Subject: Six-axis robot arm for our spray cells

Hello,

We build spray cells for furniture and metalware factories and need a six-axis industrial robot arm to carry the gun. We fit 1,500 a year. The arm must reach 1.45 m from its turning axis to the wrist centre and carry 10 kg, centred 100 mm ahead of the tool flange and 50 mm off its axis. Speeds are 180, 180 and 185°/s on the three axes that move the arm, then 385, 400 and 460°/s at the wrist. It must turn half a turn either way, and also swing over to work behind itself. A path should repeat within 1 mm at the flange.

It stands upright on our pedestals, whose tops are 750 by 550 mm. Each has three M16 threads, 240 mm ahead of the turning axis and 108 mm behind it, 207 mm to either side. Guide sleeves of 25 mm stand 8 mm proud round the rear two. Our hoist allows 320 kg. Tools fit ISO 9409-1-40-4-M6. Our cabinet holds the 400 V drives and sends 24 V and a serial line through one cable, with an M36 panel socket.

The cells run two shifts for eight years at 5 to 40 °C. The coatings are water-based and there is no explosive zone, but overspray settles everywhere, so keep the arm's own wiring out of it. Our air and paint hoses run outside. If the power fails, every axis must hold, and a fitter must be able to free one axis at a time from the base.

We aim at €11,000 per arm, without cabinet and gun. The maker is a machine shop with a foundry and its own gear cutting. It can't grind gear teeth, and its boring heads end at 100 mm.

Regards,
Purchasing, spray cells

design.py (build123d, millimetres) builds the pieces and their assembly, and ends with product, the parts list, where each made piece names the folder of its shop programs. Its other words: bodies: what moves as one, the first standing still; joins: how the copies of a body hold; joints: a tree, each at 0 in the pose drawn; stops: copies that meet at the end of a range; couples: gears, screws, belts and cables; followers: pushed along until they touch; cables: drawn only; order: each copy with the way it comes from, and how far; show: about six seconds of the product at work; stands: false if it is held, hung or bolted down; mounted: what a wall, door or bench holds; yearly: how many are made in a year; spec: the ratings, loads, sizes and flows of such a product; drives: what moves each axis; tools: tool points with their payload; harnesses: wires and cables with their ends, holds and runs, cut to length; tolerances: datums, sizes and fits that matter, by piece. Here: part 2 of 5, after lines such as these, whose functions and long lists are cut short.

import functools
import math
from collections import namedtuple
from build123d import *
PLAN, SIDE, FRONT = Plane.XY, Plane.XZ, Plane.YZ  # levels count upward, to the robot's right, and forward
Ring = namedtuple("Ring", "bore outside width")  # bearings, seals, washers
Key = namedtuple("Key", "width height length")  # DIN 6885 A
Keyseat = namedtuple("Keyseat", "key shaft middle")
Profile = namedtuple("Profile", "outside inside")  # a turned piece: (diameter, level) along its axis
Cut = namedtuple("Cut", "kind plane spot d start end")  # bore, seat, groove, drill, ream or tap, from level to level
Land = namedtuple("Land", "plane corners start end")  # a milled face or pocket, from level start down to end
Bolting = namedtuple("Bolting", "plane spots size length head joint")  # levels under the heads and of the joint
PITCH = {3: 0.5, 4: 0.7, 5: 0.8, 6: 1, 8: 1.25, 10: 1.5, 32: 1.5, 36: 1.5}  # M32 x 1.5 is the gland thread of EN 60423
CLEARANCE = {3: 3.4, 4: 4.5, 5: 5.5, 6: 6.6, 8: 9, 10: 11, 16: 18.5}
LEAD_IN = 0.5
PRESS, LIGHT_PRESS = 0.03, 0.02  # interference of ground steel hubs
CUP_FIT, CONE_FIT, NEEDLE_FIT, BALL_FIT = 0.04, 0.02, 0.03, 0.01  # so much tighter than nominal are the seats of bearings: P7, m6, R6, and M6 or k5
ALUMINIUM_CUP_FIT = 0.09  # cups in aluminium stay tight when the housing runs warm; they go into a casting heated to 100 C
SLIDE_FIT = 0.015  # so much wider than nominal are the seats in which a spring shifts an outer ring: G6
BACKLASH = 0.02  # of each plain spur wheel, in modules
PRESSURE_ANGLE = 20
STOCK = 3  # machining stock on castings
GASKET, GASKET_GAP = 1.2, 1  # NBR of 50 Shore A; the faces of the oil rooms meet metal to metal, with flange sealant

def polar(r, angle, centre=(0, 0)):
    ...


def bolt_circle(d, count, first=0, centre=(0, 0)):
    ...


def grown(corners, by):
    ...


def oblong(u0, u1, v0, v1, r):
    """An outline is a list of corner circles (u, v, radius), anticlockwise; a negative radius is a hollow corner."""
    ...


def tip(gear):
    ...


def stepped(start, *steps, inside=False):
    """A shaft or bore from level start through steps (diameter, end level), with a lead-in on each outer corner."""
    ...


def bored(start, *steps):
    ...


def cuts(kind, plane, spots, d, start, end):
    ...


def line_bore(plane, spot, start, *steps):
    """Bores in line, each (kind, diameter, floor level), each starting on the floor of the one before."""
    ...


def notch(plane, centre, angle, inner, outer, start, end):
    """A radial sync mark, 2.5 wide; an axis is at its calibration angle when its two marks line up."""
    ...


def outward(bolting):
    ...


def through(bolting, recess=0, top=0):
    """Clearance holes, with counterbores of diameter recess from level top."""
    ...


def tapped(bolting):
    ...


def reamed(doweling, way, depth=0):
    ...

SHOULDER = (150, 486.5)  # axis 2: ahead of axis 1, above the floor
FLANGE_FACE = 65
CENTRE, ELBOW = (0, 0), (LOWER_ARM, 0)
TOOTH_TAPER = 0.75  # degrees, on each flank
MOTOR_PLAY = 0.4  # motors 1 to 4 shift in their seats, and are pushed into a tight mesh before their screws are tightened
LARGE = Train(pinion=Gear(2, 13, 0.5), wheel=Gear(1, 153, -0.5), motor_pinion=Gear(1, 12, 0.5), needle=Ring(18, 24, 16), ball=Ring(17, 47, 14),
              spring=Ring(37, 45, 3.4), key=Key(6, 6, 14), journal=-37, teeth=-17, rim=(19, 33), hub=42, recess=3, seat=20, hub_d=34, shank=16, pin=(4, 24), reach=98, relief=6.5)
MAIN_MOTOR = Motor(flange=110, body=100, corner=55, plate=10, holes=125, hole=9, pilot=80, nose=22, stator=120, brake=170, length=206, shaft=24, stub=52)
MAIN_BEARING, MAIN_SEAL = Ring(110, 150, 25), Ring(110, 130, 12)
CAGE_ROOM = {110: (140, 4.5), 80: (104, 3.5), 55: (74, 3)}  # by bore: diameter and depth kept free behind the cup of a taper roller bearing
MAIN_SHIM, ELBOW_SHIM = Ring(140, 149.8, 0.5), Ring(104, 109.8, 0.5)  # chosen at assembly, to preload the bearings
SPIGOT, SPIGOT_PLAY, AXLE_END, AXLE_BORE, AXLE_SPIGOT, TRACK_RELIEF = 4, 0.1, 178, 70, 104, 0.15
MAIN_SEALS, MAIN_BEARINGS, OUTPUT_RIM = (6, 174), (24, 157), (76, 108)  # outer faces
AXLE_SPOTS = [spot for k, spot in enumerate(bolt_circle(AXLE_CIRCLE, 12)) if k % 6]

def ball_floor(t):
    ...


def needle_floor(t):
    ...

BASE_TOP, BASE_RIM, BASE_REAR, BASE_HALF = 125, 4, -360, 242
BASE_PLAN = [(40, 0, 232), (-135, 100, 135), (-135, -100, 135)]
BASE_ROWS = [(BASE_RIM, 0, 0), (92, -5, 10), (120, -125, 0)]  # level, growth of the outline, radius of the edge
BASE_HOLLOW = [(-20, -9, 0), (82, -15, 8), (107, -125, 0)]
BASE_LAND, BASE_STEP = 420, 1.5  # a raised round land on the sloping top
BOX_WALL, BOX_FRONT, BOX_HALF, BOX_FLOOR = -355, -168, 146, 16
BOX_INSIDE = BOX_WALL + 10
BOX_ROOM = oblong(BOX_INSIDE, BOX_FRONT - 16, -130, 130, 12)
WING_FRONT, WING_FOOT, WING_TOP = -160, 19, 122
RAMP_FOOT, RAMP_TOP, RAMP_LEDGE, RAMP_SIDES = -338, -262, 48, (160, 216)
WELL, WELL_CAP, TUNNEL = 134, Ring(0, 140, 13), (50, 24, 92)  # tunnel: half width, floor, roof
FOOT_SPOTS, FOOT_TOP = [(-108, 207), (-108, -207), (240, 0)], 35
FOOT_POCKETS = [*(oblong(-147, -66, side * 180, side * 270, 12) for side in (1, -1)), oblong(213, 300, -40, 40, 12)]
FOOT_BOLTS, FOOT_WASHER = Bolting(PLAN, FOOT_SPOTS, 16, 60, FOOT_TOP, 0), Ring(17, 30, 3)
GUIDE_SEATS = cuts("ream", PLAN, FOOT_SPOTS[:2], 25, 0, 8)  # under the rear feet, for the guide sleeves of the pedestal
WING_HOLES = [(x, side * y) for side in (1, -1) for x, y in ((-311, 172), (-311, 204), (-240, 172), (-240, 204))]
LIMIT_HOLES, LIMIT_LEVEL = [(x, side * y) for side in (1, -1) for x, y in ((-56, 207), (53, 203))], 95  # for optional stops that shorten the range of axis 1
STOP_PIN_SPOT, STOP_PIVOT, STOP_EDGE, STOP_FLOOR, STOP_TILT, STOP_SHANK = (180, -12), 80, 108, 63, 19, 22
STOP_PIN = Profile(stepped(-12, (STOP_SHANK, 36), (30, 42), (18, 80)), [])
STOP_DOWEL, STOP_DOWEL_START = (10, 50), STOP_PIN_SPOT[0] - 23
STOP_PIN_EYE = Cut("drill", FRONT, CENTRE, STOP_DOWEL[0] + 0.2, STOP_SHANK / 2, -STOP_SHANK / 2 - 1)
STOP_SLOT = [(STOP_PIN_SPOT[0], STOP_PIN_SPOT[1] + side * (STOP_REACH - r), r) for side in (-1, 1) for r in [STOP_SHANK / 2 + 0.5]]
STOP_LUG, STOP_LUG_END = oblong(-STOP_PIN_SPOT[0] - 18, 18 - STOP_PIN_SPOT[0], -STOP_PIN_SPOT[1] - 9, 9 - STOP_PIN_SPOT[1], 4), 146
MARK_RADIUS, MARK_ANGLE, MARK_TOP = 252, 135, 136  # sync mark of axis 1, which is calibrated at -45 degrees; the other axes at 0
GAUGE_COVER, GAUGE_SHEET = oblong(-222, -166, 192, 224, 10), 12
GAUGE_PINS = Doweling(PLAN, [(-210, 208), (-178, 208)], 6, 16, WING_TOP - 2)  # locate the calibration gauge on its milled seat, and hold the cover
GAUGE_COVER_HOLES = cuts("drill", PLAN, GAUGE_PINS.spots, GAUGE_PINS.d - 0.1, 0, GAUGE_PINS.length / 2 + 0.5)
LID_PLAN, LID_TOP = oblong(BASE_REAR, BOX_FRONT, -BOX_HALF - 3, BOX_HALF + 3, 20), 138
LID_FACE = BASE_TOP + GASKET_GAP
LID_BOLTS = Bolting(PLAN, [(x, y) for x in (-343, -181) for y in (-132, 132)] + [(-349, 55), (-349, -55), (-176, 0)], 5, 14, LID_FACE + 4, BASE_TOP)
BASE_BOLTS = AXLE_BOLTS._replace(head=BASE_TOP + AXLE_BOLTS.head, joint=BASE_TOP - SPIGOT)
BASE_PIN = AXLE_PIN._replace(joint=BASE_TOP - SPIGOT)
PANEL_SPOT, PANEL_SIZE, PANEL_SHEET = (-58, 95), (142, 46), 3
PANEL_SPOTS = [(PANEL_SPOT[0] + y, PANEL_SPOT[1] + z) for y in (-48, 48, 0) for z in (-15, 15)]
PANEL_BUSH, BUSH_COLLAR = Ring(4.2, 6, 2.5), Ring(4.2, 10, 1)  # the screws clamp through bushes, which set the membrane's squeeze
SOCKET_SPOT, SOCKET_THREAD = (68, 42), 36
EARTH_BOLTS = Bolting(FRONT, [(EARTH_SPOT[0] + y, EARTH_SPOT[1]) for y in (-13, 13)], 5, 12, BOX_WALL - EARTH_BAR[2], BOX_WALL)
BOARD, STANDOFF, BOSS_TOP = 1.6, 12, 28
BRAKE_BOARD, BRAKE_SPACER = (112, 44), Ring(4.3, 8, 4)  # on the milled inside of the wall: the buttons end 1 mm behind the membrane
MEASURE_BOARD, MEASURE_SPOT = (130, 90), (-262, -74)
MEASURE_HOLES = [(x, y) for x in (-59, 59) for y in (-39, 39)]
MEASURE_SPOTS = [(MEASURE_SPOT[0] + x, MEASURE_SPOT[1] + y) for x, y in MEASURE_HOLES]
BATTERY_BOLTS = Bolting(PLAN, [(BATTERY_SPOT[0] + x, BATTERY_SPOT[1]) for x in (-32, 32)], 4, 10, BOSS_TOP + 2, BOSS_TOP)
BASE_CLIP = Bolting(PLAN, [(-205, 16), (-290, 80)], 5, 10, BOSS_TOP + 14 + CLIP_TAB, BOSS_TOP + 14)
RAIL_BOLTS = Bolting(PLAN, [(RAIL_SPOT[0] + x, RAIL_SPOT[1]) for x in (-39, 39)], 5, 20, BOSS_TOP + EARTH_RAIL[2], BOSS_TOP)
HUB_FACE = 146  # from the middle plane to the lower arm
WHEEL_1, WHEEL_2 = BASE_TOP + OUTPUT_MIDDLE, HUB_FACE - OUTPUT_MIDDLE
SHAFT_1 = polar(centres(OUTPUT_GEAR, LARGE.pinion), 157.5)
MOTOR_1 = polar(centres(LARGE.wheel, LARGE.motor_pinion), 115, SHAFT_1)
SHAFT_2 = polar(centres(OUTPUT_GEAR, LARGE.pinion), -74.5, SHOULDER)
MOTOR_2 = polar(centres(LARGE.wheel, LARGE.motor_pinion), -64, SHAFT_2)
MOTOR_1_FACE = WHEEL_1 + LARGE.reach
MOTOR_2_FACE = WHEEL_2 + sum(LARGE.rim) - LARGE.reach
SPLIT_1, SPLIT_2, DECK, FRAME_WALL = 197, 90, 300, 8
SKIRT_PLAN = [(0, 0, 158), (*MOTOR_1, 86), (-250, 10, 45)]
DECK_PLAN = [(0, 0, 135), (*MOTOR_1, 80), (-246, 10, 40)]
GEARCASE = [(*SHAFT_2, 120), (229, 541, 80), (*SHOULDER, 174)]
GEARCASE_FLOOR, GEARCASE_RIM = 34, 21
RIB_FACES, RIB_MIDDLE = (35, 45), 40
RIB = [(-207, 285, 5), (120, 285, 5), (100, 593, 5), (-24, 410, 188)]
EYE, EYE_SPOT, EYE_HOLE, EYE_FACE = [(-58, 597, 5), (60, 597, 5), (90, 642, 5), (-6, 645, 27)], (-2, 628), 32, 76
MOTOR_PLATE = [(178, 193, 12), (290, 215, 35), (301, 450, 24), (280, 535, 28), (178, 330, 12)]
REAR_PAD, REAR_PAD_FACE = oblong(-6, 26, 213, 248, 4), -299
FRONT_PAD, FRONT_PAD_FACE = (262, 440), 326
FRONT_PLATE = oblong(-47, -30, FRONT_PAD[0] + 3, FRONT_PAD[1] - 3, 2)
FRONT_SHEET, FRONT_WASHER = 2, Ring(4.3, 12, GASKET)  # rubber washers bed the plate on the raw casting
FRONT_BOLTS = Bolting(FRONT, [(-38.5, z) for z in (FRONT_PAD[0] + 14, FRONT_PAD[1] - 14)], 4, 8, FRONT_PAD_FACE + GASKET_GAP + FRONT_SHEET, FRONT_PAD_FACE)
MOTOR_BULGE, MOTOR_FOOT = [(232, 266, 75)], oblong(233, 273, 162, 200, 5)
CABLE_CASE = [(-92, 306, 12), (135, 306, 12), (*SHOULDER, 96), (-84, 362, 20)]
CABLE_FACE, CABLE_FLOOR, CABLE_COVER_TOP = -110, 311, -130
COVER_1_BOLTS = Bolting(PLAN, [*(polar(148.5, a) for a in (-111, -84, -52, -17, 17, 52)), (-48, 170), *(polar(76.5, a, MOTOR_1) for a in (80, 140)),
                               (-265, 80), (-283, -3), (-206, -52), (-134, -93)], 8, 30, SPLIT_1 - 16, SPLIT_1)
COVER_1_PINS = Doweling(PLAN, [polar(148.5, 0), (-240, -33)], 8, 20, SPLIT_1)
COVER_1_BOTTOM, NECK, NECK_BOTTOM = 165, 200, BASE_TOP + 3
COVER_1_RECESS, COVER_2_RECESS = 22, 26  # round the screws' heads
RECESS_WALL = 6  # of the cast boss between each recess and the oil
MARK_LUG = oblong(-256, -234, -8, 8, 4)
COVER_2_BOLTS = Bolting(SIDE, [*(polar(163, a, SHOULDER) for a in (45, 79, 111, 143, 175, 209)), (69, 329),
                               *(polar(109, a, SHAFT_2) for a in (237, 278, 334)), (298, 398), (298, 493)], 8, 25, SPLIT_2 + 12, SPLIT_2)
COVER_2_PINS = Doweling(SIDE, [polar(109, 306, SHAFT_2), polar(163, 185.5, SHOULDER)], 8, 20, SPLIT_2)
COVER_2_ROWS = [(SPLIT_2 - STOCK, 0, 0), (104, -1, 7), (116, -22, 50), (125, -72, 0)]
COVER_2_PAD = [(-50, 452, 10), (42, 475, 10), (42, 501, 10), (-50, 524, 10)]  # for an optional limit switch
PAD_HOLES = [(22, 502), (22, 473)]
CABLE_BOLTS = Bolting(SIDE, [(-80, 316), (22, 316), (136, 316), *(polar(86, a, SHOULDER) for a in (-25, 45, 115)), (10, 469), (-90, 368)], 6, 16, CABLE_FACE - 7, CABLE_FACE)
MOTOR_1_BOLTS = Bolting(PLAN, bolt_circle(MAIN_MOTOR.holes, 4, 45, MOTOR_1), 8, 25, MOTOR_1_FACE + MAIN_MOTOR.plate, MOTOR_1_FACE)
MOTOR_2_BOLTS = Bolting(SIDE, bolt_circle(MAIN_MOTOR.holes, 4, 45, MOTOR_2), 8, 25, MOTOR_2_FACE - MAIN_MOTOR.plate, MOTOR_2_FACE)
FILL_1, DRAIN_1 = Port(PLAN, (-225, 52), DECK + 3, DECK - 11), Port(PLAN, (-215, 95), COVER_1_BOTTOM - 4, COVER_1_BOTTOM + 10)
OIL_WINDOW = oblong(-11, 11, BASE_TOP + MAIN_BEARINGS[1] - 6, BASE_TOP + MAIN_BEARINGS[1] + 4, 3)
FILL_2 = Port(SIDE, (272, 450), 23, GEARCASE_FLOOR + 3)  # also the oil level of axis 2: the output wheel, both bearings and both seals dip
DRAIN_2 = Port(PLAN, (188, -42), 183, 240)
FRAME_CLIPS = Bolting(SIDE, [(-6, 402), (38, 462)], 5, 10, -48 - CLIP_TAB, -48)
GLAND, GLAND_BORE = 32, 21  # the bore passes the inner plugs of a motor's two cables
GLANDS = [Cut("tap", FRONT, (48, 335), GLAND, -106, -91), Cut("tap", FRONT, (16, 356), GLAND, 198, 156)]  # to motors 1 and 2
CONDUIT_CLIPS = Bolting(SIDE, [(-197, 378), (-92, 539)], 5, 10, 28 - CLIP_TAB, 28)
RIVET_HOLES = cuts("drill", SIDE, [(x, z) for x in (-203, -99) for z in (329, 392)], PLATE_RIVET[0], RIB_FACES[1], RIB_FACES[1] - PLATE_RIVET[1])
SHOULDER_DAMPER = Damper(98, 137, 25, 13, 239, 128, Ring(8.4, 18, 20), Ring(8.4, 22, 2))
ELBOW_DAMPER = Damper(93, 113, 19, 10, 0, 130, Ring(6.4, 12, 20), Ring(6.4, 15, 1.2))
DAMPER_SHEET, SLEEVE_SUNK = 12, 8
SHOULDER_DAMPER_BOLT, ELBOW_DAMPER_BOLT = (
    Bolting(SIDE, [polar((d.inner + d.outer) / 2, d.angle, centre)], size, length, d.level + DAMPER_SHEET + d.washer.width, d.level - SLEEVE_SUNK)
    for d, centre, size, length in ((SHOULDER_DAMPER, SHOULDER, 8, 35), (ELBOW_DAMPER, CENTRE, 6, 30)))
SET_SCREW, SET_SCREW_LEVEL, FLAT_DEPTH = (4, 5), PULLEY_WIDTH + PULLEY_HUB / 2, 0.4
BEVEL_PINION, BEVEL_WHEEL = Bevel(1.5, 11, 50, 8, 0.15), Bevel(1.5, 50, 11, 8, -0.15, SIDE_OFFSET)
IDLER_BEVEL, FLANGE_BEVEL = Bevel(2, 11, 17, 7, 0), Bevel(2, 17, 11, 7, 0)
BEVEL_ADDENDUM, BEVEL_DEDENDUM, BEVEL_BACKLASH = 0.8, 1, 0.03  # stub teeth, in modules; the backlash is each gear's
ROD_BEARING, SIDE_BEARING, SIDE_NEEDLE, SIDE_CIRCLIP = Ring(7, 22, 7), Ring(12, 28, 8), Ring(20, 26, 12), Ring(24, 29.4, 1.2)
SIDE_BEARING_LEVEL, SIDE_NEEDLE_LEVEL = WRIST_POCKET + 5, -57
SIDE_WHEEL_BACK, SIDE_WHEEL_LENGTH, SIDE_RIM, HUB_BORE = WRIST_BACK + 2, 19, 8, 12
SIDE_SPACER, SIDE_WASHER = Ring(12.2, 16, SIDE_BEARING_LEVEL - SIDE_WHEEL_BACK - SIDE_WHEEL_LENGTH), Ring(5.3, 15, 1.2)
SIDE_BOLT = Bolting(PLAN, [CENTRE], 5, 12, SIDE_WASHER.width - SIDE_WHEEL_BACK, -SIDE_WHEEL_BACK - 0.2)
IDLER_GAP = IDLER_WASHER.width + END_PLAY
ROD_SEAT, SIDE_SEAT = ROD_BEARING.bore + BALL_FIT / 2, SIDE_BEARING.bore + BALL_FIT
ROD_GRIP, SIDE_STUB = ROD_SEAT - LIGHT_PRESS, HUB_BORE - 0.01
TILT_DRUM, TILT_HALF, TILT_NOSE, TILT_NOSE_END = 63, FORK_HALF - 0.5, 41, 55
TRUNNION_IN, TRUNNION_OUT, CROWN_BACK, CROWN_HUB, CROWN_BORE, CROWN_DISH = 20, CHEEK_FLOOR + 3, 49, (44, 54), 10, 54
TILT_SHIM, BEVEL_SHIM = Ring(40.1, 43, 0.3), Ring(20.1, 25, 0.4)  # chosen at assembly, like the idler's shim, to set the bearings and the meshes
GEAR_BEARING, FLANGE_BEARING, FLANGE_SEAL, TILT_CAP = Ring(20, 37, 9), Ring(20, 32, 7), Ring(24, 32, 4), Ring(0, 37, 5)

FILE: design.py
FLANGE_BEARINGS, FLANGE_GEAR_FACE, TILT_CAP_LEVEL = (18, 42), 8, -24
FLANGE_KEY = Keyseat(Key(4, 4, 8), HUB_BORE, 13.2)
# The spacer between the inner rings is chosen from 14.7 to 15.1, in steps of 0.01, to preload the two bearings with 100 to 200 N
FLANGE_WASHER, FLANGE_SPACER = SIDE_WASHER, Ring(20.1, 23, FLANGE_BEARINGS[1] - FLANGE_BEARINGS[0] - GEAR_BEARING.width)
FLANGE_GEAR_BOLT = Bolting(PLAN, [CENTRE], SIDE_BOLT.size, SIDE_BOLT.length, FLANGE_GEAR_FACE - FLANGE_WASHER.width, FLANGE_GEAR_FACE + 0.2)
# The tool flange is ISO 9409-1-40-4-M6.
TOOL_FLANGE = Profile(stepped(FLANGE_GEAR_BOLT.joint, (HUB_BORE + PRESS, FLANGE_BEARINGS[0] - BEVEL_SHIM.width / 2), (FLANGE_BEARING.bore + BALL_FIT, FLANGE_BEARINGS[1] + FLANGE_BEARING.width),
                              (FLANGE_SEAL.bore, TILT_NOSE_END + 1), (50, FLANGE_FACE)), [])
GUN_SHEET = 4
TOOL_BOLTS = Bolting(PLAN, bolt_circle(40, 4, 45), 6, 12, FLANGE_FACE + GUN_SHEET, FLANGE_FACE)
TOOL_FLANGE_CUTS = [Cut("seat", PLAN, CENTRE, 25, FLANGE_FACE, FLANGE_FACE - 6), Cut("ream", PLAN, (20, 0), 6, FLANGE_FACE, TILT_NOSE_END),
                    *cuts("tap", PLAN, TOOL_BOLTS.spots, 6, FLANGE_FACE, TILT_NOSE_END - 2), *tapped(FLANGE_GEAR_BOLT), notch(PLAN, CENTRE, 90, 25, 28, FLANGE_FACE + 0.5, FLANGE_FACE - 4)]
GUN_WEB = [(FLANGE_FACE + 2 * GUN_SHEET, -26), (136, -18), (150, -14), (150, 9), (134, 9), (120, 2), (FLANGE_FACE + 2 * GUN_SHEET, 22)]
GUN_FOOT, GUN_SIDE = (-26, 22, 24), 30  # foot: lower and upper edge, far end; outer face of the web
GUN_BOLTS = Bolting(SIDE, [(143, -8), (143, 2)], 5, 12, GUN_SIDE, GUN_SIDE - GUN_SHEET)
GUN_AXIS, GUN_KNOB, GUN_HOLES = (-10, 40), (170, 15), [(x, -11) for x in (88, 118)]


def bevel_point(bevel, height, toe=False):
    """(diameter, level from the apex) of a point height modules above the pitch cone, at the heel or toe."""
    cone = math.atan2(bevel.teeth, bevel.mate)
    slant = bevel.module * math.hypot(bevel.teeth, bevel.mate) / 2
    part, h = 1 - toe * bevel.face / slant, height * bevel.module
    return 2 * part * (slant * math.sin(cone) + h * math.cos(cone)), part * (slant * math.cos(cone) - h * math.sin(cone))


def bevel_tips(bevel):
    return [(d, bevel.apex + level) for toe in (True, False) for d, level in [bevel_point(bevel, BEVEL_ADDENDUM + bevel.shift, toe)]]


def bevel_head(bevel, back):
    """The tip cone of a bevel gear, and its rim up to level back."""
    toe, heel = bevel_tips(bevel)
    return [toe, heel, (heel[0], back)]


SIDE_SHAFT = Profile([*bevel_head(BEVEL_PINION, 39), (13, 39), (13, 41),
                      *stepped(41, (SIDE_NEEDLE.bore, 1 - SIDE_NEEDLE_LEVEL), (16, -SIDE_BEARING_LEVEL - SIDE_BEARING.width), (SIDE_SEAT, 1 - SIDE_BEARING_LEVEL), (SIDE_STUB, SIDE_BOLT.joint))], [])
IDLER_SHAFT = Profile([*bevel_head(IDLER_BEVEL, TRUNNION_IN - IDLER_GAP), (HUB_BORE, TRUNNION_IN - IDLER_GAP), (HUB_BORE, CROWN_HUB[0]),
                       (CROWN_BORE + LIGHT_PRESS, CROWN_HUB[0]), *stepped(CROWN_HUB[0], (CROWN_BORE + LIGHT_PRESS, CROWN_HUB[1]))[2:]], [])
CROWN_TOE = (CROWN_DISH, bevel_tips(BEVEL_WHEEL)[0][1])
CROWN_WHEEL = Profile([*bevel_head(BEVEL_WHEEL, CROWN_BACK), (22, CROWN_BACK), *stepped(CROWN_BACK, (22, CROWN_HUB[1]))[2:]],
                      [CROWN_TOE, (CROWN_DISH, CROWN_HUB[0]), *bored(CROWN_HUB[0], (CROWN_BORE, CROWN_HUB[1]))])
TILT_WHEEL = Profile(bevel_head(BEVEL_WHEEL, CROWN_BACK), [CROWN_TOE, (CROWN_DISH, TRUNNION_OUT), *bored(TRUNNION_OUT, (HUB_BORE, CROWN_BACK))])
FLANGE_GEAR_RIM, FLANGE_GEAR_HUB = 15.5, FLANGE_BEARINGS[0] - BEVEL_SHIM.width
FLANGE_GEAR = Profile([*bevel_head(FLANGE_BEVEL, FLANGE_GEAR_RIM), (25, FLANGE_GEAR_RIM), *stepped(FLANGE_GEAR_RIM, (25, FLANGE_GEAR_HUB))[2:]],
                      [*((FLANGE_WASHER.outside + 0.4, level) for level in (bevel_tips(FLANGE_BEVEL)[0][1], FLANGE_GEAR_FACE)), *bored(FLANGE_GEAR_FACE, (HUB_BORE, FLANGE_GEAR_HUB))])


# ================================================================ features
def tangents(corners):
    """For each corner circle of an outline: where the outline meets it, the middle of its arc, and where it leaves."""
    normals = []
    for (u0, v0, r0), (u1, v1, r1) in zip(corners, [*corners[1:], corners[0]]):
        normals.append(math.degrees(math.atan2(v1 - v0, u1 - u0) - math.acos((r0 - r1) / math.hypot(u1 - u0, v1 - v0))))
    arcs = []
    for (u, v, r), come, go in zip(corners, [normals[-1], *normals], normals):
        turn = (go - come) % 360 if r > 0 else -((come - go) % 360)
        arcs.append([polar(r, come + turn * part, (u, v)) for part in (0, 0.5, 1)])
    return arcs


def outline(corners):
    with BuildSketch() as sketch:
        if len(corners) == 1:
            with Locations(corners[0][:2]):
                Circle(corners[0][2])
        else:
            arcs = tangents(corners)
            with BuildLine():
                for arc, following in zip(arcs, [*arcs[1:], arcs[0]]):
                    ThreePointArc(*arc)
                    Line(arc[2], following[0])
            make_face()
    return sketch.sketch


def tiers(plane, rows, ruled=True):
    """A solid lofted through rows (level, outline, radius of the edge at that level)."""
    with BuildPart() as solid:
        for level, corners, _ in rows:
            with BuildSketch(plane.offset(level)):
                add(outline(corners))
        loft(ruled=ruled)
        for level, _, edge in rows:
            if edge:
                fillet([e for e in solid.edges() if all(abs(plane.to_local_coords(e @ t).Z - level) < 0.001 for t in (0, 0.5, 1))], edge)
    return solid.part


def stack(plane, corners, rows):
    """A drafted solid of one outline: rows (level, growth of the outline, radius of the edge)."""
    return tiers(plane, [(level, grown(corners, by), edge) for level, by, edge in rows])


def slab(plane, corners, start, end, draft=2, edge=0):
    return stack(plane, corners, [(start, 0, 0), (end, -abs(end - start) * math.tan(math.radians(draft)), edge)])


def boss(plane, spot, d, start, end, draft=2, edge=0):
    """A round boss that is d across at its end."""
    return stack(plane, [(*spot, d / 2)], [(start, abs(end - start) * math.tan(math.radians(draft)), 0), (end, 0, edge)])


def half_section(profile):
    outside, inside = profile
    inside = inside or [(0, outside[0][1]), (0, outside[-1][1])]
    with BuildSketch(Plane.XZ) as section:
        with BuildLine():
            Polyline(*dict.fromkeys((d / 2, z) for d, z in [*outside, *inside[::-1]]), close=True)
        make_face()
    return section.sketch


def at(plane, spot, level, way=1, turn=0):
    """The place at spot and level, turned about the plane's normal; its z points along that normal, or against it."""
    return plane.location * Pos(*spot, level) * Rot(0, 0, turn) * Rot(0 if way > 0 else 180, 0, 0)


def pilot(kind, d, depth):
    """Diameter and depth of the drilled hole."""
    if kind == "tap":
        return round(d - PITCH[d] + 0.001, 1), depth + 2 * PITCH[d]
    return (round(d - (0.2 if d < 13 else 0.5), 1), depth + 1) if kind == "ream" else (d, depth)


@functools.cache
def hole(kind, d, depth):
    """What a cut takes away, from z = 0 down."""
    points = [(d + 2 * LEAD_IN, 0), (d, -LEAD_IN), (d, -depth)] if kind in ("seat", "ream") else [(d, 0), (d, -depth)]
    if kind in ("drill", "ream", "tap"):
        drill, deep = pilot(kind, d, depth)
        points += [(drill, -depth), (drill, -deep), (0, -deep - 0.3 * drill)]
    with BuildPart() as taken:
        revolve(half_section(Profile(points, [])), Axis.Z)
    return taken.part


def removed(cut):
    if isinstance(cut, Land):
        return slab(cut.plane, cut.corners, cut.start, cut.end, draft=0)
    return at(cut.plane, cut.spot, cut.start, cut.start - cut.end) * hole(cut.kind, cut.d, abs(cut.end - cut.start))


def machine(features):
    """Takes faces, then bores and holes, out of the part that is being built."""
    for kind in (Land, Cut):
        if chosen := [removed(f) for f in features if isinstance(f, kind)]:
            add(chosen, mode=Mode.SUBTRACT)


def tooth_half_angle(module, teeth, shift, backlash, r):
    """Half the angle, in degrees, that an involute tooth fills at radius r."""
    alpha = math.radians(PRESSURE_ANGLE)
    there = math.acos(min(1, module * teeth / 2 * math.cos(alpha) / r))
    return math.degrees((math.pi / 2 + 2 * shift * math.tan(alpha) - backlash) / teeth + math.tan(alpha) - alpha - math.tan(there) + there)


def tooth_gap(gear, backlash):
    """The gap beside the tooth that is centred on +x."""
    top, root = tip(gear) / 2 + 0.05 * gear.module, tip(gear) / 2 - 2.25 * gear.module
    foot = max(root, gear.module * gear.teeth / 2 * math.cos(math.radians(PRESSURE_ANGLE)))
    flank = [(r, tooth_half_angle(*gear, backlash, r)) for r in (foot, 0.6 * foot + 0.4 * top, top)]
    near, far = [polar(r, a) for r, a in flank], [polar(r, 360 / gear.teeth - a) for r, a in flank]
    with BuildSketch() as gap:
        with BuildLine():
            ThreePointArc(*near)
            ThreePointArc(*far)
            Polyline(near[2], polar(top + gear.module, 180 / gear.teeth), far[2])
            Polyline(*dict.fromkeys([near[0], polar(root, flank[0][1]), polar(root, 360 / gear.teeth - flank[0][1]), far[0]]))
        make_face()
    return gap.sketch


def thinning(taper, level):
    """How much thinner than nominal a tapered tooth is at a level."""
    return 2 * taper.way * (taper.even - level) * math.tan(math.radians(TOOTH_TAPER))


def cut_teeth(gear, start, end, taper=None):
    """Cuts spur teeth into the blank that is being built."""
    if taper:
        thinner = {start: thinning(taper, start), end - taper.relief: thinning(taper, end - taper.relief), end: thinning(taper, end - 2 * taper.relief)}
        space = loft([Pos(0, 0, level) * tooth_gap(gear, by / gear.module) for level, by in thinner.items()], ruled=True, mode=Mode.PRIVATE)
    else:
        space = extrude(Pos(0, 0, start) * tooth_gap(gear, BACKLASH), end - start, dir=(0, 0, 1), mode=Mode.PRIVATE)
    with PolarLocations(0, gear.teeth):
        add(space, mode=Mode.SUBTRACT)


def bevel_gap(bevel):
    """One flank of the gap that is centred on +x, at the heel, from root to tip: points (x, y, z) from the apex."""
    cone = math.atan2(bevel.teeth, bevel.mate)
    teeth = bevel.teeth / math.cos(cone)  # of the equivalent spur gear
    pitch, points = bevel.module * teeth / 2, []
    for height in (-BEVEL_DEDENDUM, -0.4, 0, 0.4, BEVEL_ADDENDUM + 0.2):
        r = pitch + bevel.module * (height + bevel.shift)
        up, across = polar(r, 180 / teeth - tooth_half_angle(bevel.module, teeth, bevel.shift, BEVEL_BACKLASH, r))
        d, z = bevel_point(bevel, (up - pitch) / bevel.module)
        points.append(Vector(d / 2, across, z))
    return points


def bevel_span(bevel):
    """Where a gap starts and ends, as parts of the way from the apex to the heel."""
    slant = bevel.module * math.hypot(bevel.teeth, bevel.mate) / 2
    return 1 - (bevel.face + 3) / slant, 1 + 2.5 / slant


def cut_bevel_teeth(bevel):
    """Cuts straight bevel teeth into the blank that is being built; one tooth is centred on +x."""
    flank = bevel_gap(bevel)
    beyond = flank[-1] * 1.3 - flank[0] * 0.3
    rim = [*flank, Vector(beyond.X, 0, beyond.Z), *(Vector(p.X, -p.Y, p.Z) for p in flank[::-1])]
    space = loft([Face(Wire.make_polygon([p * part for p in rim])) for part in bevel_span(bevel)], ruled=True, mode=Mode.PRIVATE)
    with Locations((0, 0, bevel.apex)), PolarLocations(0, bevel.teeth, start_angle=180 / bevel.teeth):
        add(space, mode=Mode.SUBTRACT)


def key_floor(seat):
    return seat.shaft / 2 - 0.6 * seat.key.height


def keyway_top(seat):
    return key_floor(seat) + seat.key.height + 0.2


def key_place(seat):
    return Plane((key_floor(seat), 0, seat.middle), x_dir=(0, 0, 1), z_dir=(1, 0, 0)).location


def cut_keyseat(seat):
    with BuildSketch(key_place(seat)) as slot:
        SlotOverall(seat.key.length, seat.key.width)
    extrude(slot.sketch, seat.key.height, mode=Mode.SUBTRACT)


def cut_keyway(seat):
    with BuildSketch(Plane.XY.offset(seat.middle)) as slot:
        Rectangle(keyway_top(seat), seat.key.width, align=(Align.MIN, Align.CENTER))
    extrude(slot.sketch, 2 * seat.key.length, both=True, mode=Mode.SUBTRACT)


def cut_flat_for_screw(flat):
    with BuildSketch(FRONT.offset(flat.shaft / 2 - FLAT_DEPTH)) as face:
        with Locations((0, flat.start)):
            Rectangle(flat.shaft, flat.end - flat.start, align=(Align.CENTER, Align.MIN))
    extrude(face.sketch, 2 * FLAT_DEPTH, mode=Mode.SUBTRACT)


def oil_port(port, seat_d):
    """Seat and M10 thread of a plug, and the channel behind them."""
    way, depth = math.copysign(1, port.end - port.face), abs(port.end - port.face)
    threaded = [("tap", 10, port.end)] if depth < 25 else [("tap", 10, port.face + 12 * way), ("drill", 8.5, port.end)]
    return line_bore(port.plane, port.spot, port.face - (STOCK + 1) * way, ("bore", seat_d, port.face), *threaded)


def port_boss(port):
    way = math.copysign(1, port.end - port.face)
    return boss(port.plane, port.spot, 18, port.face + 5 * way, port.face - 2 * way, draft=8)


def damper_seat(damper, bolting):
    return [*cuts("bore", SIDE, bolting.spots, damper.sleeve.outside, damper.level, bolting.joint), *tapped(bolting)]


# ================================================================ base
def base_body():
    with BuildPart() as body:
        add(Pos(0, 0, BASE_STEP) * stack(PLAN, BASE_PLAN, BASE_ROWS))
        add(boss(PLAN, CENTRE, BASE_LAND, 85, BASE_TOP, draft=5), mode=Mode.INTERSECT)
        add(stack(PLAN, BASE_PLAN, BASE_ROWS))
        add(boss(PLAN, CENTRE, 170, 110, BASE_TOP + STOCK, draft=10))
        add(slab(PLAN, oblong(BOX_WALL - 5, BOX_FRONT + 4, -BOX_HALF - 3, BOX_HALF + 3, 8), BASE_RIM, BASE_TOP + STOCK, draft=1.2))
        for side in (1, -1):
            foot, top = oblong(RAMP_FOOT, WING_FRONT, side * 135, side * 237, 7), oblong(RAMP_TOP, WING_FRONT - 3, side * 135, side * 228, 7)
            add(slab(PLAN, oblong(BOX_WALL + 1, WING_FRONT - 10, side * 130, side * BASE_HALF, 7), BASE_RIM, WING_FOOT, 5, 3))
            add(tiers(PLAN, [(WING_FOOT - 6, foot, 0), (WING_TOP, top, 5)]))
            near, far = (side * y for y in RAMP_SIDES)
            add(tiers(PLAN, [(RAMP_LEDGE, oblong(-350, -302, near, far, 4), 0), (WING_TOP + 2, oblong(-350, -250, near - 2 * side, far + 2 * side, 4), 0)]), mode=Mode.SUBTRACT)
            add(slab(PLAN, oblong(-350, -319, near + side, far - side, 4), RAMP_LEDGE + 1, WING_FOOT + 1), mode=Mode.SUBTRACT)
        add([slab(PLAN, pocket, 115, FOOT_TOP + 2, 2, 4) for pocket in FOOT_POCKETS], mode=Mode.SUBTRACT)
        add(boss(PLAN, polar(MARK_RADIUS, MARK_ANGLE), 16, WING_TOP - 5, MARK_TOP, draft=8, edge=2))
        for x, y in FOOT_SPOTS:
            add(slab(PLAN, oblong(x - 28, x + 28, y - 25, y + 25, 6), BASE_RIM, -STOCK, draft=5))
    return body.part


def base_rooms():
    half, floor, roof = TUNNEL
    with BuildPart() as under:  # ribbed hollow under the round front
        add(stack(PLAN, BASE_PLAN, BASE_HOLLOW))
        add(slab(PLAN, oblong(-400, -150, -300, 300, 5), -30, 130, draft=0), mode=Mode.SUBTRACT)
        add(slab(PLAN, [(0, 0, WELL / 2 + 20), (-200, 0, half + 16)], 130, -30, draft=1), mode=Mode.SUBTRACT)
        for side in (1, -1):
            add(slab(PLAN, oblong(-170, -50, side * 164, side * 280, 20), 130, -30, draft=1), mode=Mode.SUBTRACT)
        add(slab(PLAN, grown(FOOT_POCKETS[2], 11), 130, -30, draft=1), mode=Mode.SUBTRACT)
        for angle in (-60, 0, 60):
            add(slab(PLAN, [(*polar(70, angle), 7), (*polar(270, angle), 7)], 130, -30, draft=1), mode=Mode.SUBTRACT)
        add(slab(PLAN, oblong(149, 215, STOP_PIN_SPOT[1] - 35, STOP_PIN_SPOT[1] + 35, 10), 120, STOP_FLOOR + 1), mode=Mode.SUBTRACT)
        for side in (1, -1):
            add(tiers(PLAN, [(-20, oblong(-325, -175, side * 158, side * 224, 10), 0), (100, oblong(-240, -179, side * 162, side * 214, 10), 6)]))
    with BuildPart() as box:  # connector box, cable tunnel and the well under axle 1
        add(stack(PLAN, BOX_ROOM, [(BOX_FLOOR, 0, 5), (BASE_TOP + 25, 0, 0)]))
        add(slab(FRONT, oblong(-half, half, floor, roof, 12), BOX_FRONT - 30, 0, draft=0))
        add(stack(PLAN, [(0, 0, WELL / 2)], [(-20, 0, 0), (BASE_BOLTS.head - STOCK, 0, 5)]))
        add(boss(PLAN, CENTRE, AXLE_BORE - 2 * STOCK, 90, BASE_TOP + 25, draft=0))
        add([boss(PLAN, s, 13, BOX_FLOOR - 1, BOSS_TOP + 2, draft=5) for s in [*MEASURE_SPOTS, *BATTERY_BOLTS.spots, *RAIL_BOLTS.spots]], mode=Mode.SUBTRACT)
        add([boss(PLAN, s, 14, BOX_FLOOR - 1, BASE_CLIP.joint + 2, draft=5) for s in BASE_CLIP.spots], mode=Mode.SUBTRACT)
        add([boss(PLAN, s, 15, BASE_TOP + STOCK, BASE_TOP - 22, edge=4) for s in LID_BOLTS.spots[:4]], mode=Mode.SUBTRACT)
        add(slab(FRONT, oblong(PANEL_SPOT[0] - 55, PANEL_SPOT[0] + 55, PANEL_SPOT[1] - 22, PANEL_SPOT[1] + 22, 5), BOX_INSIDE - 1, BOX_INSIDE + STOCK, draft=10), mode=Mode.SUBTRACT)
    return [under.part, box.part]


WING_THREADS = [Cut("tap", PLAN, s, 6, top, top - 10) for s in WING_HOLES for top in [RAMP_LEDGE if s[0] < RAMP_TOP else WING_TOP]]  # for the user's brackets
BASE_JIG_HOLES = [cut._replace(kind="drill", d=5, end=BASE_RIM) for cut in WING_THREADS if cut.start == RAMP_LEDGE]
STOP_DOWEL_HOLE = Cut("ream", FRONT, (STOP_PIN_SPOT[1], STOP_PIVOT), STOP_DOWEL[0], 214.5, 146)
BASE_CUTS = [
    *(Land(PLAN, oblong(x - 32, x + 32, y - 30, y + 30, 10), -STOCK - 1, 0) for x, y in FOOT_SPOTS),
    *line_bore(PLAN, CENTRE, BASE_RIM - 1, ("bore", WELL_CAP.outside + 8, BASE_RIM + 2), ("seat", WELL_CAP.outside, BASE_RIM + 2 + WELL_CAP.width)),
    Cut("bore", PLAN, CENTRE, 112, BASE_BOLTS.head - STOCK - 1, BASE_BOLTS.head),
    Land(PLAN, grown(LID_PLAN, 8), BASE_TOP + STOCK + 1, BASE_TOP),
    *line_bore(PLAN, CENTRE, BASE_TOP + STOCK + 1, ("bore", 180, BASE_TOP), ("seat", AXLE_SPIGOT, BASE_BOLTS.joint), ("bore", AXLE_BORE, BASE_BOLTS.head - 1)),
    *cuts("drill", PLAN, AXLE_SPOTS, CLEARANCE[10], BASE_BOLTS.joint, BASE_BOLTS.head - 1), *reamed(BASE_PIN, -1),
    *through(FOOT_BOLTS, 36, FOOT_TOP + 4),
    Land(PLAN, grown(GAUGE_COVER, 1), WING_TOP + 1, GAUGE_PINS.joint), *reamed(GAUGE_PINS, -1), notch(PLAN, CENTRE, MARK_ANGLE, MARK_RADIUS - 10, MARK_RADIUS + 10, MARK_TOP + 1, MARK_TOP - 2.5),
    Land(PLAN, oblong(BOX_INSIDE, BOX_INSIDE + 24, PANEL_SPOT[0] - 64, PANEL_SPOT[0] + 64, 10), BASE_TOP - 1, PANEL_SPOT[1] - 24),
    Land(PLAN, grown(STOP_SLOT, 7), 120, STOP_EDGE), Land(PLAN, STOP_SLOT, STOP_EDGE, STOP_FLOOR),
    *(c for s in LIMIT_HOLES for c in line_bore(PLAN, s, LIMIT_LEVEL + 6, ("bore", 15, LIMIT_LEVEL), ("tap", 6, LIMIT_LEVEL - 14))),
    *cuts("bore", PLAN, [*MEASURE_SPOTS, *BATTERY_BOLTS.spots, *RAIL_BOLTS.spots], 15, BOSS_TOP + 3, BOSS_TOP),
    *cuts("bore", PLAN, BASE_CLIP.spots, 18, BASE_CLIP.joint + 3, BASE_CLIP.joint),
    *cuts("tap", PLAN, MEASURE_SPOTS, 4, BOSS_TOP, BOSS_TOP - 10), *tapped(BATTERY_BOLTS), *tapped(RAIL_BOLTS), *tapped(BASE_CLIP), *tapped(LID_BOLTS),
    *BASE_JIG_HOLES, *WING_THREADS,
    Land(FRONT, oblong(-BOX_HALF - 6, BOX_HALF + 6, -10, BASE_TOP + 14, 10), BOX_WALL - 6, BOX_WALL),
    Land(FRONT, oblong(PANEL_SPOT[0] - 52, PANEL_SPOT[0] + 52, PANEL_SPOT[1] - 8, PANEL_SPOT[1] + 8, 6), BOX_WALL - 1, BOX_INSIDE + 1),
    *cuts("drill", FRONT, PANEL_SPOTS[:4], CLEARANCE[4], BOX_WALL, BOX_INSIDE + 1), *cuts("tap", FRONT, PANEL_SPOTS[4:], 4, BOX_WALL, BOX_INSIDE + 2),
    Cut("tap", FRONT, SOCKET_SPOT, SOCKET_THREAD, BOX_WALL, BOX_INSIDE + 3), *cuts("tap", FRONT, EARTH_BOLTS.spots, 5, BOX_WALL, BOX_INSIDE + 2)]


def make_base():
    with BuildPart() as base:
        add(base_body())
        add(base_rooms(), mode=Mode.SUBTRACT)
        machine([*BASE_CUTS, STOP_DOWEL_HOLE, *GUIDE_SEATS, *(seat._replace(kind="bore", end=seat.end + 1) for seat in GUIDE_SEATS)])
    return base.part


def box_lid_body():
    with BuildPart() as body:
        add(stack(PLAN, LID_PLAN, [(LID_FACE - STOCK, 0, 0), (LID_FACE + 3, -0.3, 0.5)]))
        add(stack(PLAN, LID_PLAN, [(LID_FACE, -4, 0), (LID_TOP - 4, -6, 3), (LID_TOP, -19, 0)]))
    return body.part


def box_lid_rooms():
    return [stack(PLAN, oblong(BASE_REAR + 24, BOX_FRONT - 24, 24 - BOX_HALF, BOX_HALF - 24, 14), [(LID_FACE - 25, -1, 0), (LID_FACE - STOCK, 0, 0), (LID_TOP - 5, -4, 3)])]


BOX_LID_CUTS = [Land(PLAN, grown(LID_PLAN, 4), LID_FACE - STOCK - 1, LID_FACE), *through(LID_BOLTS, 9.5, LID_TOP + 1)]


def make_box_lid():
    with BuildPart() as lid:
        add(box_lid_body())
        add(box_lid_rooms(), mode=Mode.SUBTRACT)
        machine(BOX_LID_CUTS)
    return lid.part


def gasket(corners, width, bolting):
    with BuildPart() as sheet:
        with BuildSketch():
            add(outline(corners))
            add(outline(grown(corners, -width)), mode=Mode.SUBTRACT)
            with Locations(*bolting.spots):
                Circle(bolting.size + 1.5)
                Circle(CLEARANCE[bolting.size] / 2, mode=Mode.SUBTRACT)
        extrude(amount=GASKET)
    return sheet.part


def make_lid_gasket():
    return gasket(grown(LID_PLAN, -5), 10, LID_BOLTS)


def make_button_cover():
    """A rubber membrane over the six brake release buttons."""
    with BuildPart() as cover:
        with BuildSketch():
            with Locations(PANEL_SPOT):
                RectangleRounded(*PANEL_SIZE, 21)
            with Locations(*PANEL_SPOTS):
                Circle(PANEL_BUSH.outside / 2, mode=Mode.SUBTRACT)
        extrude(amount=PANEL_SHEET)
    return cover.part


def make_gauge_cover():
    with BuildPart() as cover:
        extrude(outline(GAUGE_COVER), GAUGE_SHEET)
        machine(GAUGE_COVER_HOLES)
    return cover.part


def make_stop_pin():
    with BuildPart() as pin:
        revolve(half_section(STOP_PIN), Axis.Z)
        machine([STOP_PIN_EYE])
    return pin.part


def bare_board(size, holes):
    with BuildPart() as board:
        with BuildSketch():
            Rectangle(*size)
            with Locations(*holes):
                Circle(4.3 / 2, mode=Mode.SUBTRACT)
        extrude(amount=BOARD)
    return board.part


BRAKE_HOLES = [(y - PANEL_SPOT[0], z - PANEL_SPOT[1]) for y, z in PANEL_SPOTS[:4]]


def make_measurement_board():
    return bare_board(MEASURE_BOARD, MEASURE_HOLES)


def make_brake_board():
    return bare_board(BRAKE_BOARD, BRAKE_HOLES)

# ================================================================ frame and its covers
def motor_pads(bolting, spot, m):
    """Raised faces round a motor's pilot and under its screws."""
    face, way = bolting.joint, outward(bolting)
    return [boss(bolting.plane, s, d, face - 2 * way, face + STOCK * way, draft=8) for s, d in [(spot, m.pilot + 18), *((s, 2 * bolting.size + 2) for s in bolting.spots)]]


def motor_seat(bolting, spot, m, floor):
    top = bolting.joint + (STOCK + 1) * outward(bolting)
    return [*line_bore(bolting.plane, spot, top, ("bore", m.pilot + 22, bolting.joint), ("seat", m.pilot + MOTOR_PLAY, floor)),
            *cuts("bore", bolting.plane, bolting.spots, 2 * bolting.size + 5, top, bolting.joint), *tapped(bolting)]


def frame_body():
    back = GEARCASE_FLOOR - FRAME_WALL
    with BuildPart() as body:
        add(stack(PLAN, SKIRT_PLAN, [(SPLIT_1 - STOCK, 0, 0), (240, -1, 14), (270, -32, 0)]))
        add(slab(PLAN, DECK_PLAN, 225, DECK, 3, 7))
        add(slab(FRONT, REAR_PAD, REAR_PAD_FACE + 17, REAR_PAD_FACE, 3, 2))
        add(slab(SIDE, grown(GEARCASE, 4), SPLIT_2 - 1, HUB_FACE, draft=0), mode=Mode.SUBTRACT)
        add([slab(PLAN, [(*s, 15) for s in MOTOR_1_BOLTS.spots], DECK - 10, MOTOR_1_FACE - 1, draft=3), *motor_pads(MOTOR_1_BOLTS, MOTOR_1, MAIN_MOTOR)])
        add(stack(PLAN, [(0, 0, 100)], [(DECK - 10, 0, 0), (326, -2, 10), (420, -56, 0)]))  # blend from deck to rib
        add(stack(SIDE, GEARCASE, [(back, 0, 7), (RIB_MIDDLE, 1.5, 0), (SPLIT_2 + STOCK, 0, 0)]))
        add(stack(SIDE, RIB, [(RIB_FACES[0], 0, 3), (RIB_FACES[1], 0, 3)]))
        add(stack(SIDE, EYE, [(RIB_MIDDLE - 2, 0, 0), (EYE_FACE, -1, 3)]))
        add(stack(SIDE, MOTOR_PLATE, [(back - 2, -1, 4), (RIB_MIDDLE, 0, 0), (54, -1, 5)]))
        add(slab(SIDE, oblong(MOTOR_2[0] - 57, MOTOR_2[0] + 60, MOTOR_2[1] - 60, SHAFT_2[1] + 24, 14), RIB_MIDDLE - 4, MOTOR_2_FACE + 1, draft=1.5))
        add(motor_pads(MOTOR_2_BOLTS, MOTOR_2, MAIN_MOTOR))
        add(slab(SIDE, MOTOR_BULGE, RIB_MIDDLE + 2, 76, 3, 7))
        add(stack(SIDE, MOTOR_FOOT, [(back + 2, -1, 2), (RIB_MIDDLE, 0, 0), (50, -1, 2)]))
        add(stack(SIDE, oblong(FRONT_PAD_FACE - 12, FRONT_PAD_FACE, *FRONT_PAD, 2), [(back + 3, -0.5, 0), (RIB_MIDDLE, 0, 0), (48, -0.5, 0)]))
        add(stack(SIDE, CABLE_CASE, [(RIB_MIDDLE - 1, 3, 0), (CABLE_FACE - STOCK, 0, 0)]))
        add(slab(SIDE, oblong(156, GLANDS[1].start, GLANDS[1].spot[1] - 22, GLANDS[1].spot[1] + 22, 4), back + 1, -GLANDS[1].spot[0] - 22, 0, 2))
        add(boss(FRONT, GLANDS[0].spot, GLAND + 9, GLANDS[0].end, GLANDS[0].start, draft=10))
        add([boss(SIDE, s, 14, RIB_FACES[0] + 1, CONDUIT_CLIPS.joint - 2, draft=5) for s in CONDUIT_CLIPS.spots])
        add([port_boss(FILL_1), port_boss(FILL_2)])
    return body.part


def frame_rooms():
    with BuildPart() as flat:  # gears of axis 1
        add(stack(PLAN, SKIRT_PLAN, [(SPLIT_1 - 25, -19, 0), (218, -19, 0), (226, -9, 0), (236, -9, 0), (262, -36, 0)]))
        add(slab(PLAN, grown(DECK_PLAN, -FRAME_WALL - 1), 230, DECK - FRAME_WALL, 3, 5))
        add(stack(SIDE, GEARCASE, [(GEARCASE_FLOOR - FRAME_WALL - 1, 1, 7), (70, 2, 0), (82, 11, 0), (SPLIT_2 + 40, 11, 0)]), mode=Mode.SUBTRACT)
        add(boss(PLAN, CENTRE, 170, DECK, BASE_TOP + MAIN_BEARINGS[1] - MAIN_BEARING.width - STOCK), mode=Mode.SUBTRACT)
        add(boss(PLAN, SHAFT_1, 60, DECK, WHEEL_1 + LARGE.hub - STOCK), mode=Mode.SUBTRACT)
        add(boss(PLAN, CENTRE, MAIN_SEAL.outside - 2 * STOCK, 240, 290, draft=0))
        add(boss(PLAN, CENTRE, MAIN_BEARING.outside - 2 * STOCK, 240, BASE_TOP + MAIN_BEARINGS[1] - STOCK, draft=0))
        add(slab(SIDE, OIL_WINDOW, -95, 95, draft=0))
        add(boss(PLAN, CENTRE, 108, 280, CABLE_FLOOR - 4, draft=0))
        add(boss(PLAN, CENTRE, AXLE_BORE + 6, 280, CABLE_FLOOR + 5, draft=0))
        add(boss(PLAN, MOTOR_1, MAIN_MOTOR.pilot - 2 * STOCK, 280, MOTOR_1_FACE + 20, draft=0))
    with BuildPart() as upright:  # gears of axis 2
        add(stack(SIDE, GEARCASE, [(GEARCASE_FLOOR, -7, 5), (60, -7, 0), (70, -GEARCASE_RIM, 0), (SPLIT_2 + 25, -GEARCASE_RIM, 0)]))
        add(boss(SIDE, SHOULDER, MAIN_BEARING.outside - 2 * STOCK, 50, HUB_FACE - MAIN_BEARINGS[1] + STOCK, draft=0))
        add(boss(SIDE, SHOULDER, 108, 0, -45, draft=0))
        add(boss(SIDE, SHAFT_2, 36, GEARCASE_FLOOR - 1, GEARCASE_FLOOR + STOCK), mode=Mode.SUBTRACT)
    with BuildPart() as cables:
        add(stack(SIDE, CABLE_CASE, [(RIB_FACES[0] + 1, -4, 3), (CABLE_FACE - 25, -7.5, 0)]))
        add(slab(PLAN, oblong(-150, 250, -80, 160, 5), 280, CABLE_FLOOR, draft=0), mode=Mode.SUBTRACT)
        add(stack(SIDE, GEARCASE, [(GEARCASE_FLOOR - FRAME_WALL - 1, 1, 7), (50, 3, 0)]), mode=Mode.SUBTRACT)
        add(stack(SIDE, [(*SHOULDER, 85)], [(30, 0, 0), (-14, -1, 6), (HUB_FACE - AXLE_END, -12, 0)]), mode=Mode.SUBTRACT)
        add([boss(SIDE, s, 16, CABLE_FACE - STOCK, CABLE_FACE + 24, draft=0, edge=5) for s in CABLE_BOLTS.spots], mode=Mode.SUBTRACT)
        add([boss(SIDE, s, 14, 38, FRAME_CLIPS.joint - 2) for s in FRAME_CLIPS.spots], mode=Mode.SUBTRACT)
    return [flat.part, upright.part, cables.part]


def cup_seat(bearing, floor, way, fit=ALUMINIUM_CUP_FIT):
    """Steps of a line bore: the seat of a taper roller bearing's cup, and behind it the room for its cage."""
    d, depth = CAGE_ROOM[bearing.bore]
    return ("seat", bearing.outside - fit, floor), ("bore", d, floor + way * depth)


def main_seats(plane, spot, start, level, end):
    """Bearing seat, seal seat and lip for the near or far end of axle 1 or 2; level turns a level on the axle into one in the plane."""
    lip, shim = ((MAIN_SEALS[1], AXLE_END + 2), 0) if end else ((2, MAIN_SEALS[0] + 1), MAIN_SHIM.width)
    floor = level(MAIN_BEARINGS[end] - shim)
    return [*line_bore(plane, spot, start, *cup_seat(MAIN_BEARING, floor, math.copysign(1, floor - start), CUP_FIT), ("seat", MAIN_SEAL.outside, level(MAIN_SEALS[end]))),
            Cut("bore", plane, spot, MAIN_SEAL.bore + 4, *map(level, lip))]


def on_axle_1(level):
    return BASE_TOP + level


def on_arm_axle(level):
    return HUB_FACE - level


UPPER_SEAT_MOUTH = on_axle_1(MAIN_BEARINGS[1] - MAIN_BEARING.width)
FRAME_JIG_HOLES = [
    *cuts("drill", PLAN, MOTOR_1_BOLTS.spots, 6.8, MOTOR_1_FACE + STOCK, DECK - FRAME_WALL - 5),  # their screws take thread sealant
    *(g._replace(kind="drill", d=g.d - PITCH[g.d], end=g.end + math.copysign(9, g.end - g.start)) for g in GLANDS), *GLANDS, *tapped(FRONT_BOLTS), *RIVET_HOLES]
FRAME_CUTS = [
    Land(PLAN, grown(SKIRT_PLAN, 3), SPLIT_1 - STOCK - 1, SPLIT_1),
    Cut("bore", PLAN, CENTRE, 176, UPPER_SEAT_MOUTH - STOCK - 1, UPPER_SEAT_MOUTH), *main_seats(PLAN, CENTRE, UPPER_SEAT_MOUTH, on_axle_1, 1),
    *line_bore(PLAN, SHAFT_1, WHEEL_1 + LARGE.hub - STOCK - 1, ("bore", 64, WHEEL_1 + LARGE.hub), ("seat", LARGE.ball.outside + SLIDE_FIT, WHEEL_1 + ball_floor(LARGE))),
    *tapped(COVER_1_BOLTS), *reamed(COVER_1_PINS, 1),
    Land(SIDE, grown(GEARCASE, 3), SPLIT_2 + STOCK + 1, SPLIT_2),
    Cut("bore", SIDE, SHOULDER, 160, GEARCASE_FLOOR + 1, GEARCASE_FLOOR - 2), *main_seats(SIDE, SHOULDER, GEARCASE_FLOOR - 2, on_arm_axle, 1),
    *line_bore(SIDE, SHAFT_2, GEARCASE_FLOOR + STOCK + 1, ("bore", 40, GEARCASE_FLOOR + 1), ("seat", LARGE.needle.outside - NEEDLE_FIT, WHEEL_2 + needle_floor(LARGE))),
    *tapped(COVER_2_BOLTS), *reamed(COVER_2_PINS, -1), Cut("bore", SIDE, EYE_SPOT, EYE_HOLE, EYE_FACE + 1, RIB_FACES[0]),
    Land(SIDE, [(-97, DECK + 11, 10), (150, DECK + 11, 10), (*SHOULDER, 102), (-84, 366, 26)], CABLE_FACE - STOCK - 1, CABLE_FACE), *tapped(CABLE_BOLTS),
    *motor_seat(MOTOR_2_BOLTS, MOTOR_2, MAIN_MOTOR, GEARCASE_FLOOR + 2),
    *cuts("bore", SIDE, FRAME_CLIPS.spots, 22, FRAME_CLIPS.joint - 3, FRAME_CLIPS.joint), *tapped(FRAME_CLIPS),
    *motor_seat(MOTOR_1_BOLTS, MOTOR_1, MAIN_MOTOR, DECK - FRAME_WALL - 1), *FRAME_JIG_HOLES,
    *cuts("bore", SIDE, CONDUIT_CLIPS.spots, 22, CONDUIT_CLIPS.joint - 3, CONDUIT_CLIPS.joint), *tapped(CONDUIT_CLIPS),
    *(c for port in (FILL_1, FILL_2, DRAIN_2) for c in oil_port(port, 21))]


def make_frame():
    with BuildPart() as frame:
        add(frame_body())
        for room in frame_rooms():
            add(room, mode=Mode.SUBTRACT)
        machine(FRAME_CUTS)
    return frame.part


def drilled_plate(corners, bolting, thickness):
    with BuildPart() as plate:
        with BuildSketch():
            add(outline(corners))
            with Locations(*bolting.spots):
                Circle(CLEARANCE[bolting.size] / 2, mode=Mode.SUBTRACT)
        extrude(amount=thickness)
    return plate.part


def make_front_plate():
    return drilled_plate(FRONT_PLATE, FRONT_BOLTS, FRONT_SHEET)


def bottom_cover_body():
    with BuildPart() as body:
        add(stack(PLAN, SKIRT_PLAN, [(SPLIT_1 + STOCK, 0, 0), (SPLIT_1 - 12, -1, 0), (COVER_1_BOTTOM, -5, 3)]))
        add(boss(PLAN, CENTRE, NECK, COVER_1_BOTTOM + 2, NECK_BOTTOM, edge=3))
        add(slab(PLAN, MARK_LUG, COVER_1_BOTTOM + 2, MARK_TOP + 6, 4, 1))
        add([slab(PLAN, STOP_LUG, COVER_1_BOTTOM + 2, STOP_LUG_END, 3, 1), port_boss(DRAIN_1)])
    return body.part


def bottom_cover_rooms():
    with BuildPart() as dish:
        add(stack(PLAN, SKIRT_PLAN, [(SPLIT_1 + 30, -22, 0), (SPLIT_1 + STOCK, -21, 0), (COVER_1_BOTTOM + 7, -25, 5)]))
        add([boss(PLAN, CENTRE, 168, COVER_1_BOTTOM, SPLIT_1 + STOCK, draft=3), boss(PLAN, SHAFT_1, 42, COVER_1_BOTTOM, SPLIT_1 + STOCK, draft=5)], mode=Mode.SUBTRACT)
        add([boss(PLAN, s, COVER_1_RECESS + 2 * RECESS_WALL, COVER_1_BOTTOM, SPLIT_1 + STOCK) for s in COVER_1_BOLTS.spots], mode=Mode.SUBTRACT)
        add(stack(PLAN, [(0, 0, MAIN_BEARING.outside / 2)], [(SPLIT_1 + 6, -2.5, 0), (152, -4.5, 0), (146, -20, 0), (NECK_BOTTOM - 25, -22, 0)]))
    return [dish.part]


BOTTOM_COVER_HOLES = cuts("drill", PLAN, COVER_1_BOLTS.spots, CLEARANCE[8], SPLIT_1 + STOCK, COVER_1_BOTTOM)
BOTTOM_COVER_CUTS = [Land(PLAN, grown(SKIRT_PLAN, 4), SPLIT_1 + STOCK + 1, SPLIT_1), *main_seats(PLAN, CENTRE, SPLIT_1, on_axle_1, 0),
                     Cut("seat", PLAN, SHAFT_1, LARGE.needle.outside - NEEDLE_FIT, SPLIT_1, WHEEL_1 + needle_floor(LARGE)), *reamed(COVER_1_PINS, -1),
                     *BOTTOM_COVER_HOLES, *cuts("bore", PLAN, COVER_1_BOLTS.spots, COVER_1_RECESS, COVER_1_BOTTOM - 1, COVER_1_BOLTS.head), *oil_port(DRAIN_1, 22)]


def make_bottom_cover():
    with BuildPart() as cover:
        add(bottom_cover_body())
        add(bottom_cover_rooms(), mode=Mode.SUBTRACT)
        machine(BOTTOM_COVER_CUTS)
    return cover.part


def shoulder_cover_body():
    d = SHOULDER_DAMPER
    with BuildPart() as body:
        add(stack(SIDE, GEARCASE, COVER_2_ROWS))
        add(boss(SIDE, SHOULDER, 168, 112, HUB_FACE - 3, draft=5, edge=3))
        add(slab(SIDE, [(*polar((d.inner + d.outer) / 2, d.angle + side * 6, SHOULDER), 18) for side in (-1, 1)], 112, d.level + 2, draft=5))
    return body.part


def shoulder_cover_rooms():
    with BuildPart() as dish:
        add(stack(SIDE, grown(GEARCASE, -GEARCASE_RIM), [(SPLIT_2 - 30, -3, 0), (SPLIT_2 - STOCK, -2, 0), (109, -8, 5), (117, -53, 0)]))
        add([boss(SIDE, SHOULDER, 168, 125, SPLIT_2 - STOCK, draft=3), boss(SIDE, SHAFT_2, 62, 125, SPLIT_2 - STOCK, draft=5),
             boss(SIDE, SHOULDER_DAMPER_BOLT.spots[0], 26, 125, SPLIT_2 + 3, draft=8), slab(SIDE, grown(COVER_2_PAD, 9), 125, SPLIT_2 - STOCK, draft=5)], mode=Mode.SUBTRACT)
        add([boss(SIDE, s, COVER_2_RECESS + 2 * RECESS_WALL, 125, SPLIT_2 - STOCK) for s in [*COVER_2_BOLTS.spots, COVER_2_PINS.spots[0]]], mode=Mode.SUBTRACT)
        add(stack(SIDE, [(*SHOULDER, MAIN_BEARING.outside / 2)], [(SPLIT_2 - 6, -2.5, 0), (119, -4, 0), (125, -20, 0), (HUB_FACE + 25, -22, 0)]))
    return [dish.part]


SHOULDER_PLUG = Cut("tap", SIDE, SHAFT_2, 8, COVER_2_ROWS[-1][0], WHEEL_2 + ball_floor(LARGE) - 3)  # for a depth gauge on the floating shaft; its plug takes thread sealant
SHOULDER_COVER_HOLES = cuts("drill", SIDE, COVER_2_BOLTS.spots, CLEARANCE[8], SPLIT_2 - STOCK, 116)
SHOULDER_COVER_CUTS = [Land(SIDE, grown(GEARCASE, 4), SPLIT_2 - STOCK - 1, SPLIT_2), *main_seats(SIDE, SHOULDER, SPLIT_2, on_arm_axle, 0),
                       Cut("seat", SIDE, SHAFT_2, LARGE.ball.outside + SLIDE_FIT, SPLIT_2, WHEEL_2 + ball_floor(LARGE)), *reamed(COVER_2_PINS, 1, 26),
                       Land(SIDE, COVER_2_PAD, 126, 106), *cuts("tap", SIDE, PAD_HOLES, 6, 106, 99),
                       *SHOULDER_COVER_HOLES, *cuts("bore", SIDE, COVER_2_BOLTS.spots, COVER_2_RECESS, 120, COVER_2_BOLTS.head),
                       Cut("bore", SIDE, COVER_2_PINS.spots[0], COVER_2_RECESS, 120, COVER_2_BOLTS.head + 2), SHOULDER_PLUG, notch(SIDE, SHOULDER, 0, 78, 86, HUB_FACE - 2, HUB_FACE - 6.5),
                       *cuts("bore", SIDE, SHOULDER_DAMPER_BOLT.spots, 62, SHOULDER_DAMPER.level + 3, SHOULDER_DAMPER.level), *damper_seat(SHOULDER_DAMPER, SHOULDER_DAMPER_BOLT)]


def make_shoulder_cover():
    with BuildPart() as cover:
        add(shoulder_cover_body())
        add(shoulder_cover_rooms(), mode=Mode.SUBTRACT)
        machine(SHOULDER_COVER_CUTS)
    return cover.part


CABLE_COVER = [(-92, DECK + 14, 12), (139, DECK + 14, 12), *CABLE_CASE[2:]]
CABLE_COVER_FACE = CABLE_FACE - GASKET_GAP


def cable_cover_body():
    return slab(SIDE, CABLE_COVER, CABLE_COVER_FACE + STOCK, CABLE_COVER_TOP, 4, 7)


def cable_cover_rooms():
    with BuildPart() as dish:
        add(stack(SIDE, CABLE_COVER, [(CABLE_COVER_FACE + 25, -7, 0), (CABLE_COVER_FACE + STOCK, -6, 0), (CABLE_COVER_TOP + 5, -8, 3)]))
        add([boss(SIDE, s, 19, CABLE_COVER_TOP, CABLE_COVER_FACE + STOCK, draft=3) for s in CABLE_BOLTS.spots], mode=Mode.SUBTRACT)
    return [dish.part]


CABLE_COVER_CUTS = [Land(SIDE, grown(CABLE_COVER, 4), CABLE_COVER_FACE + STOCK + 1, CABLE_COVER_FACE), *through(CABLE_BOLTS, 12, CABLE_COVER_TOP - 1)]


def make_cable_cover():
    with BuildPart() as cover:
        add(cable_cover_body())
        add(cable_cover_rooms(), mode=Mode.SUBTRACT)
        machine(CABLE_COVER_CUTS)
    return cover.part


def make_cable_cover_gasket():
    return gasket(CABLE_COVER, 9, CABLE_BOLTS)


def sector(damper, half):
    with BuildPart() as part:
        with BuildSketch() as plan:
            Circle(damper.outer)
            Circle(damper.inner, mode=Mode.SUBTRACT)
            Polygon(CENTRE, polar(2 * damper.outer, -half), polar(2 * damper.outer, half), align=None, mode=Mode.INTERSECT)
            fillet([v for v in plan.vertices() if abs(v.Y) > 1], 1)
        extrude(amount=DAMPER_SHEET)
    return part.part


def damper_pad(damper):
    return sector(damper, (damper.half - damper.plate_half) / 2)


def sleeve_hole(damper):
    return Cut("ream", PLAN, ((damper.inner + damper.outer) / 2, 0), damper.sleeve.outside, DAMPER_SHEET, -1)


def damper_plate(damper):
    with BuildPart() as plate:
        add(sector(damper, damper.plate_half))
        machine([sleeve_hole(damper)])
    return plate.part


def make_shoulder_damper():
    return damper_pad(SHOULDER_DAMPER)


def make_shoulder_damper_plate():
    return damper_plate(SHOULDER_DAMPER)


def make_elbow_damper():
    return damper_pad(ELBOW_DAMPER)


def make_elbow_damper_plate():
    return damper_plate(ELBOW_DAMPER)
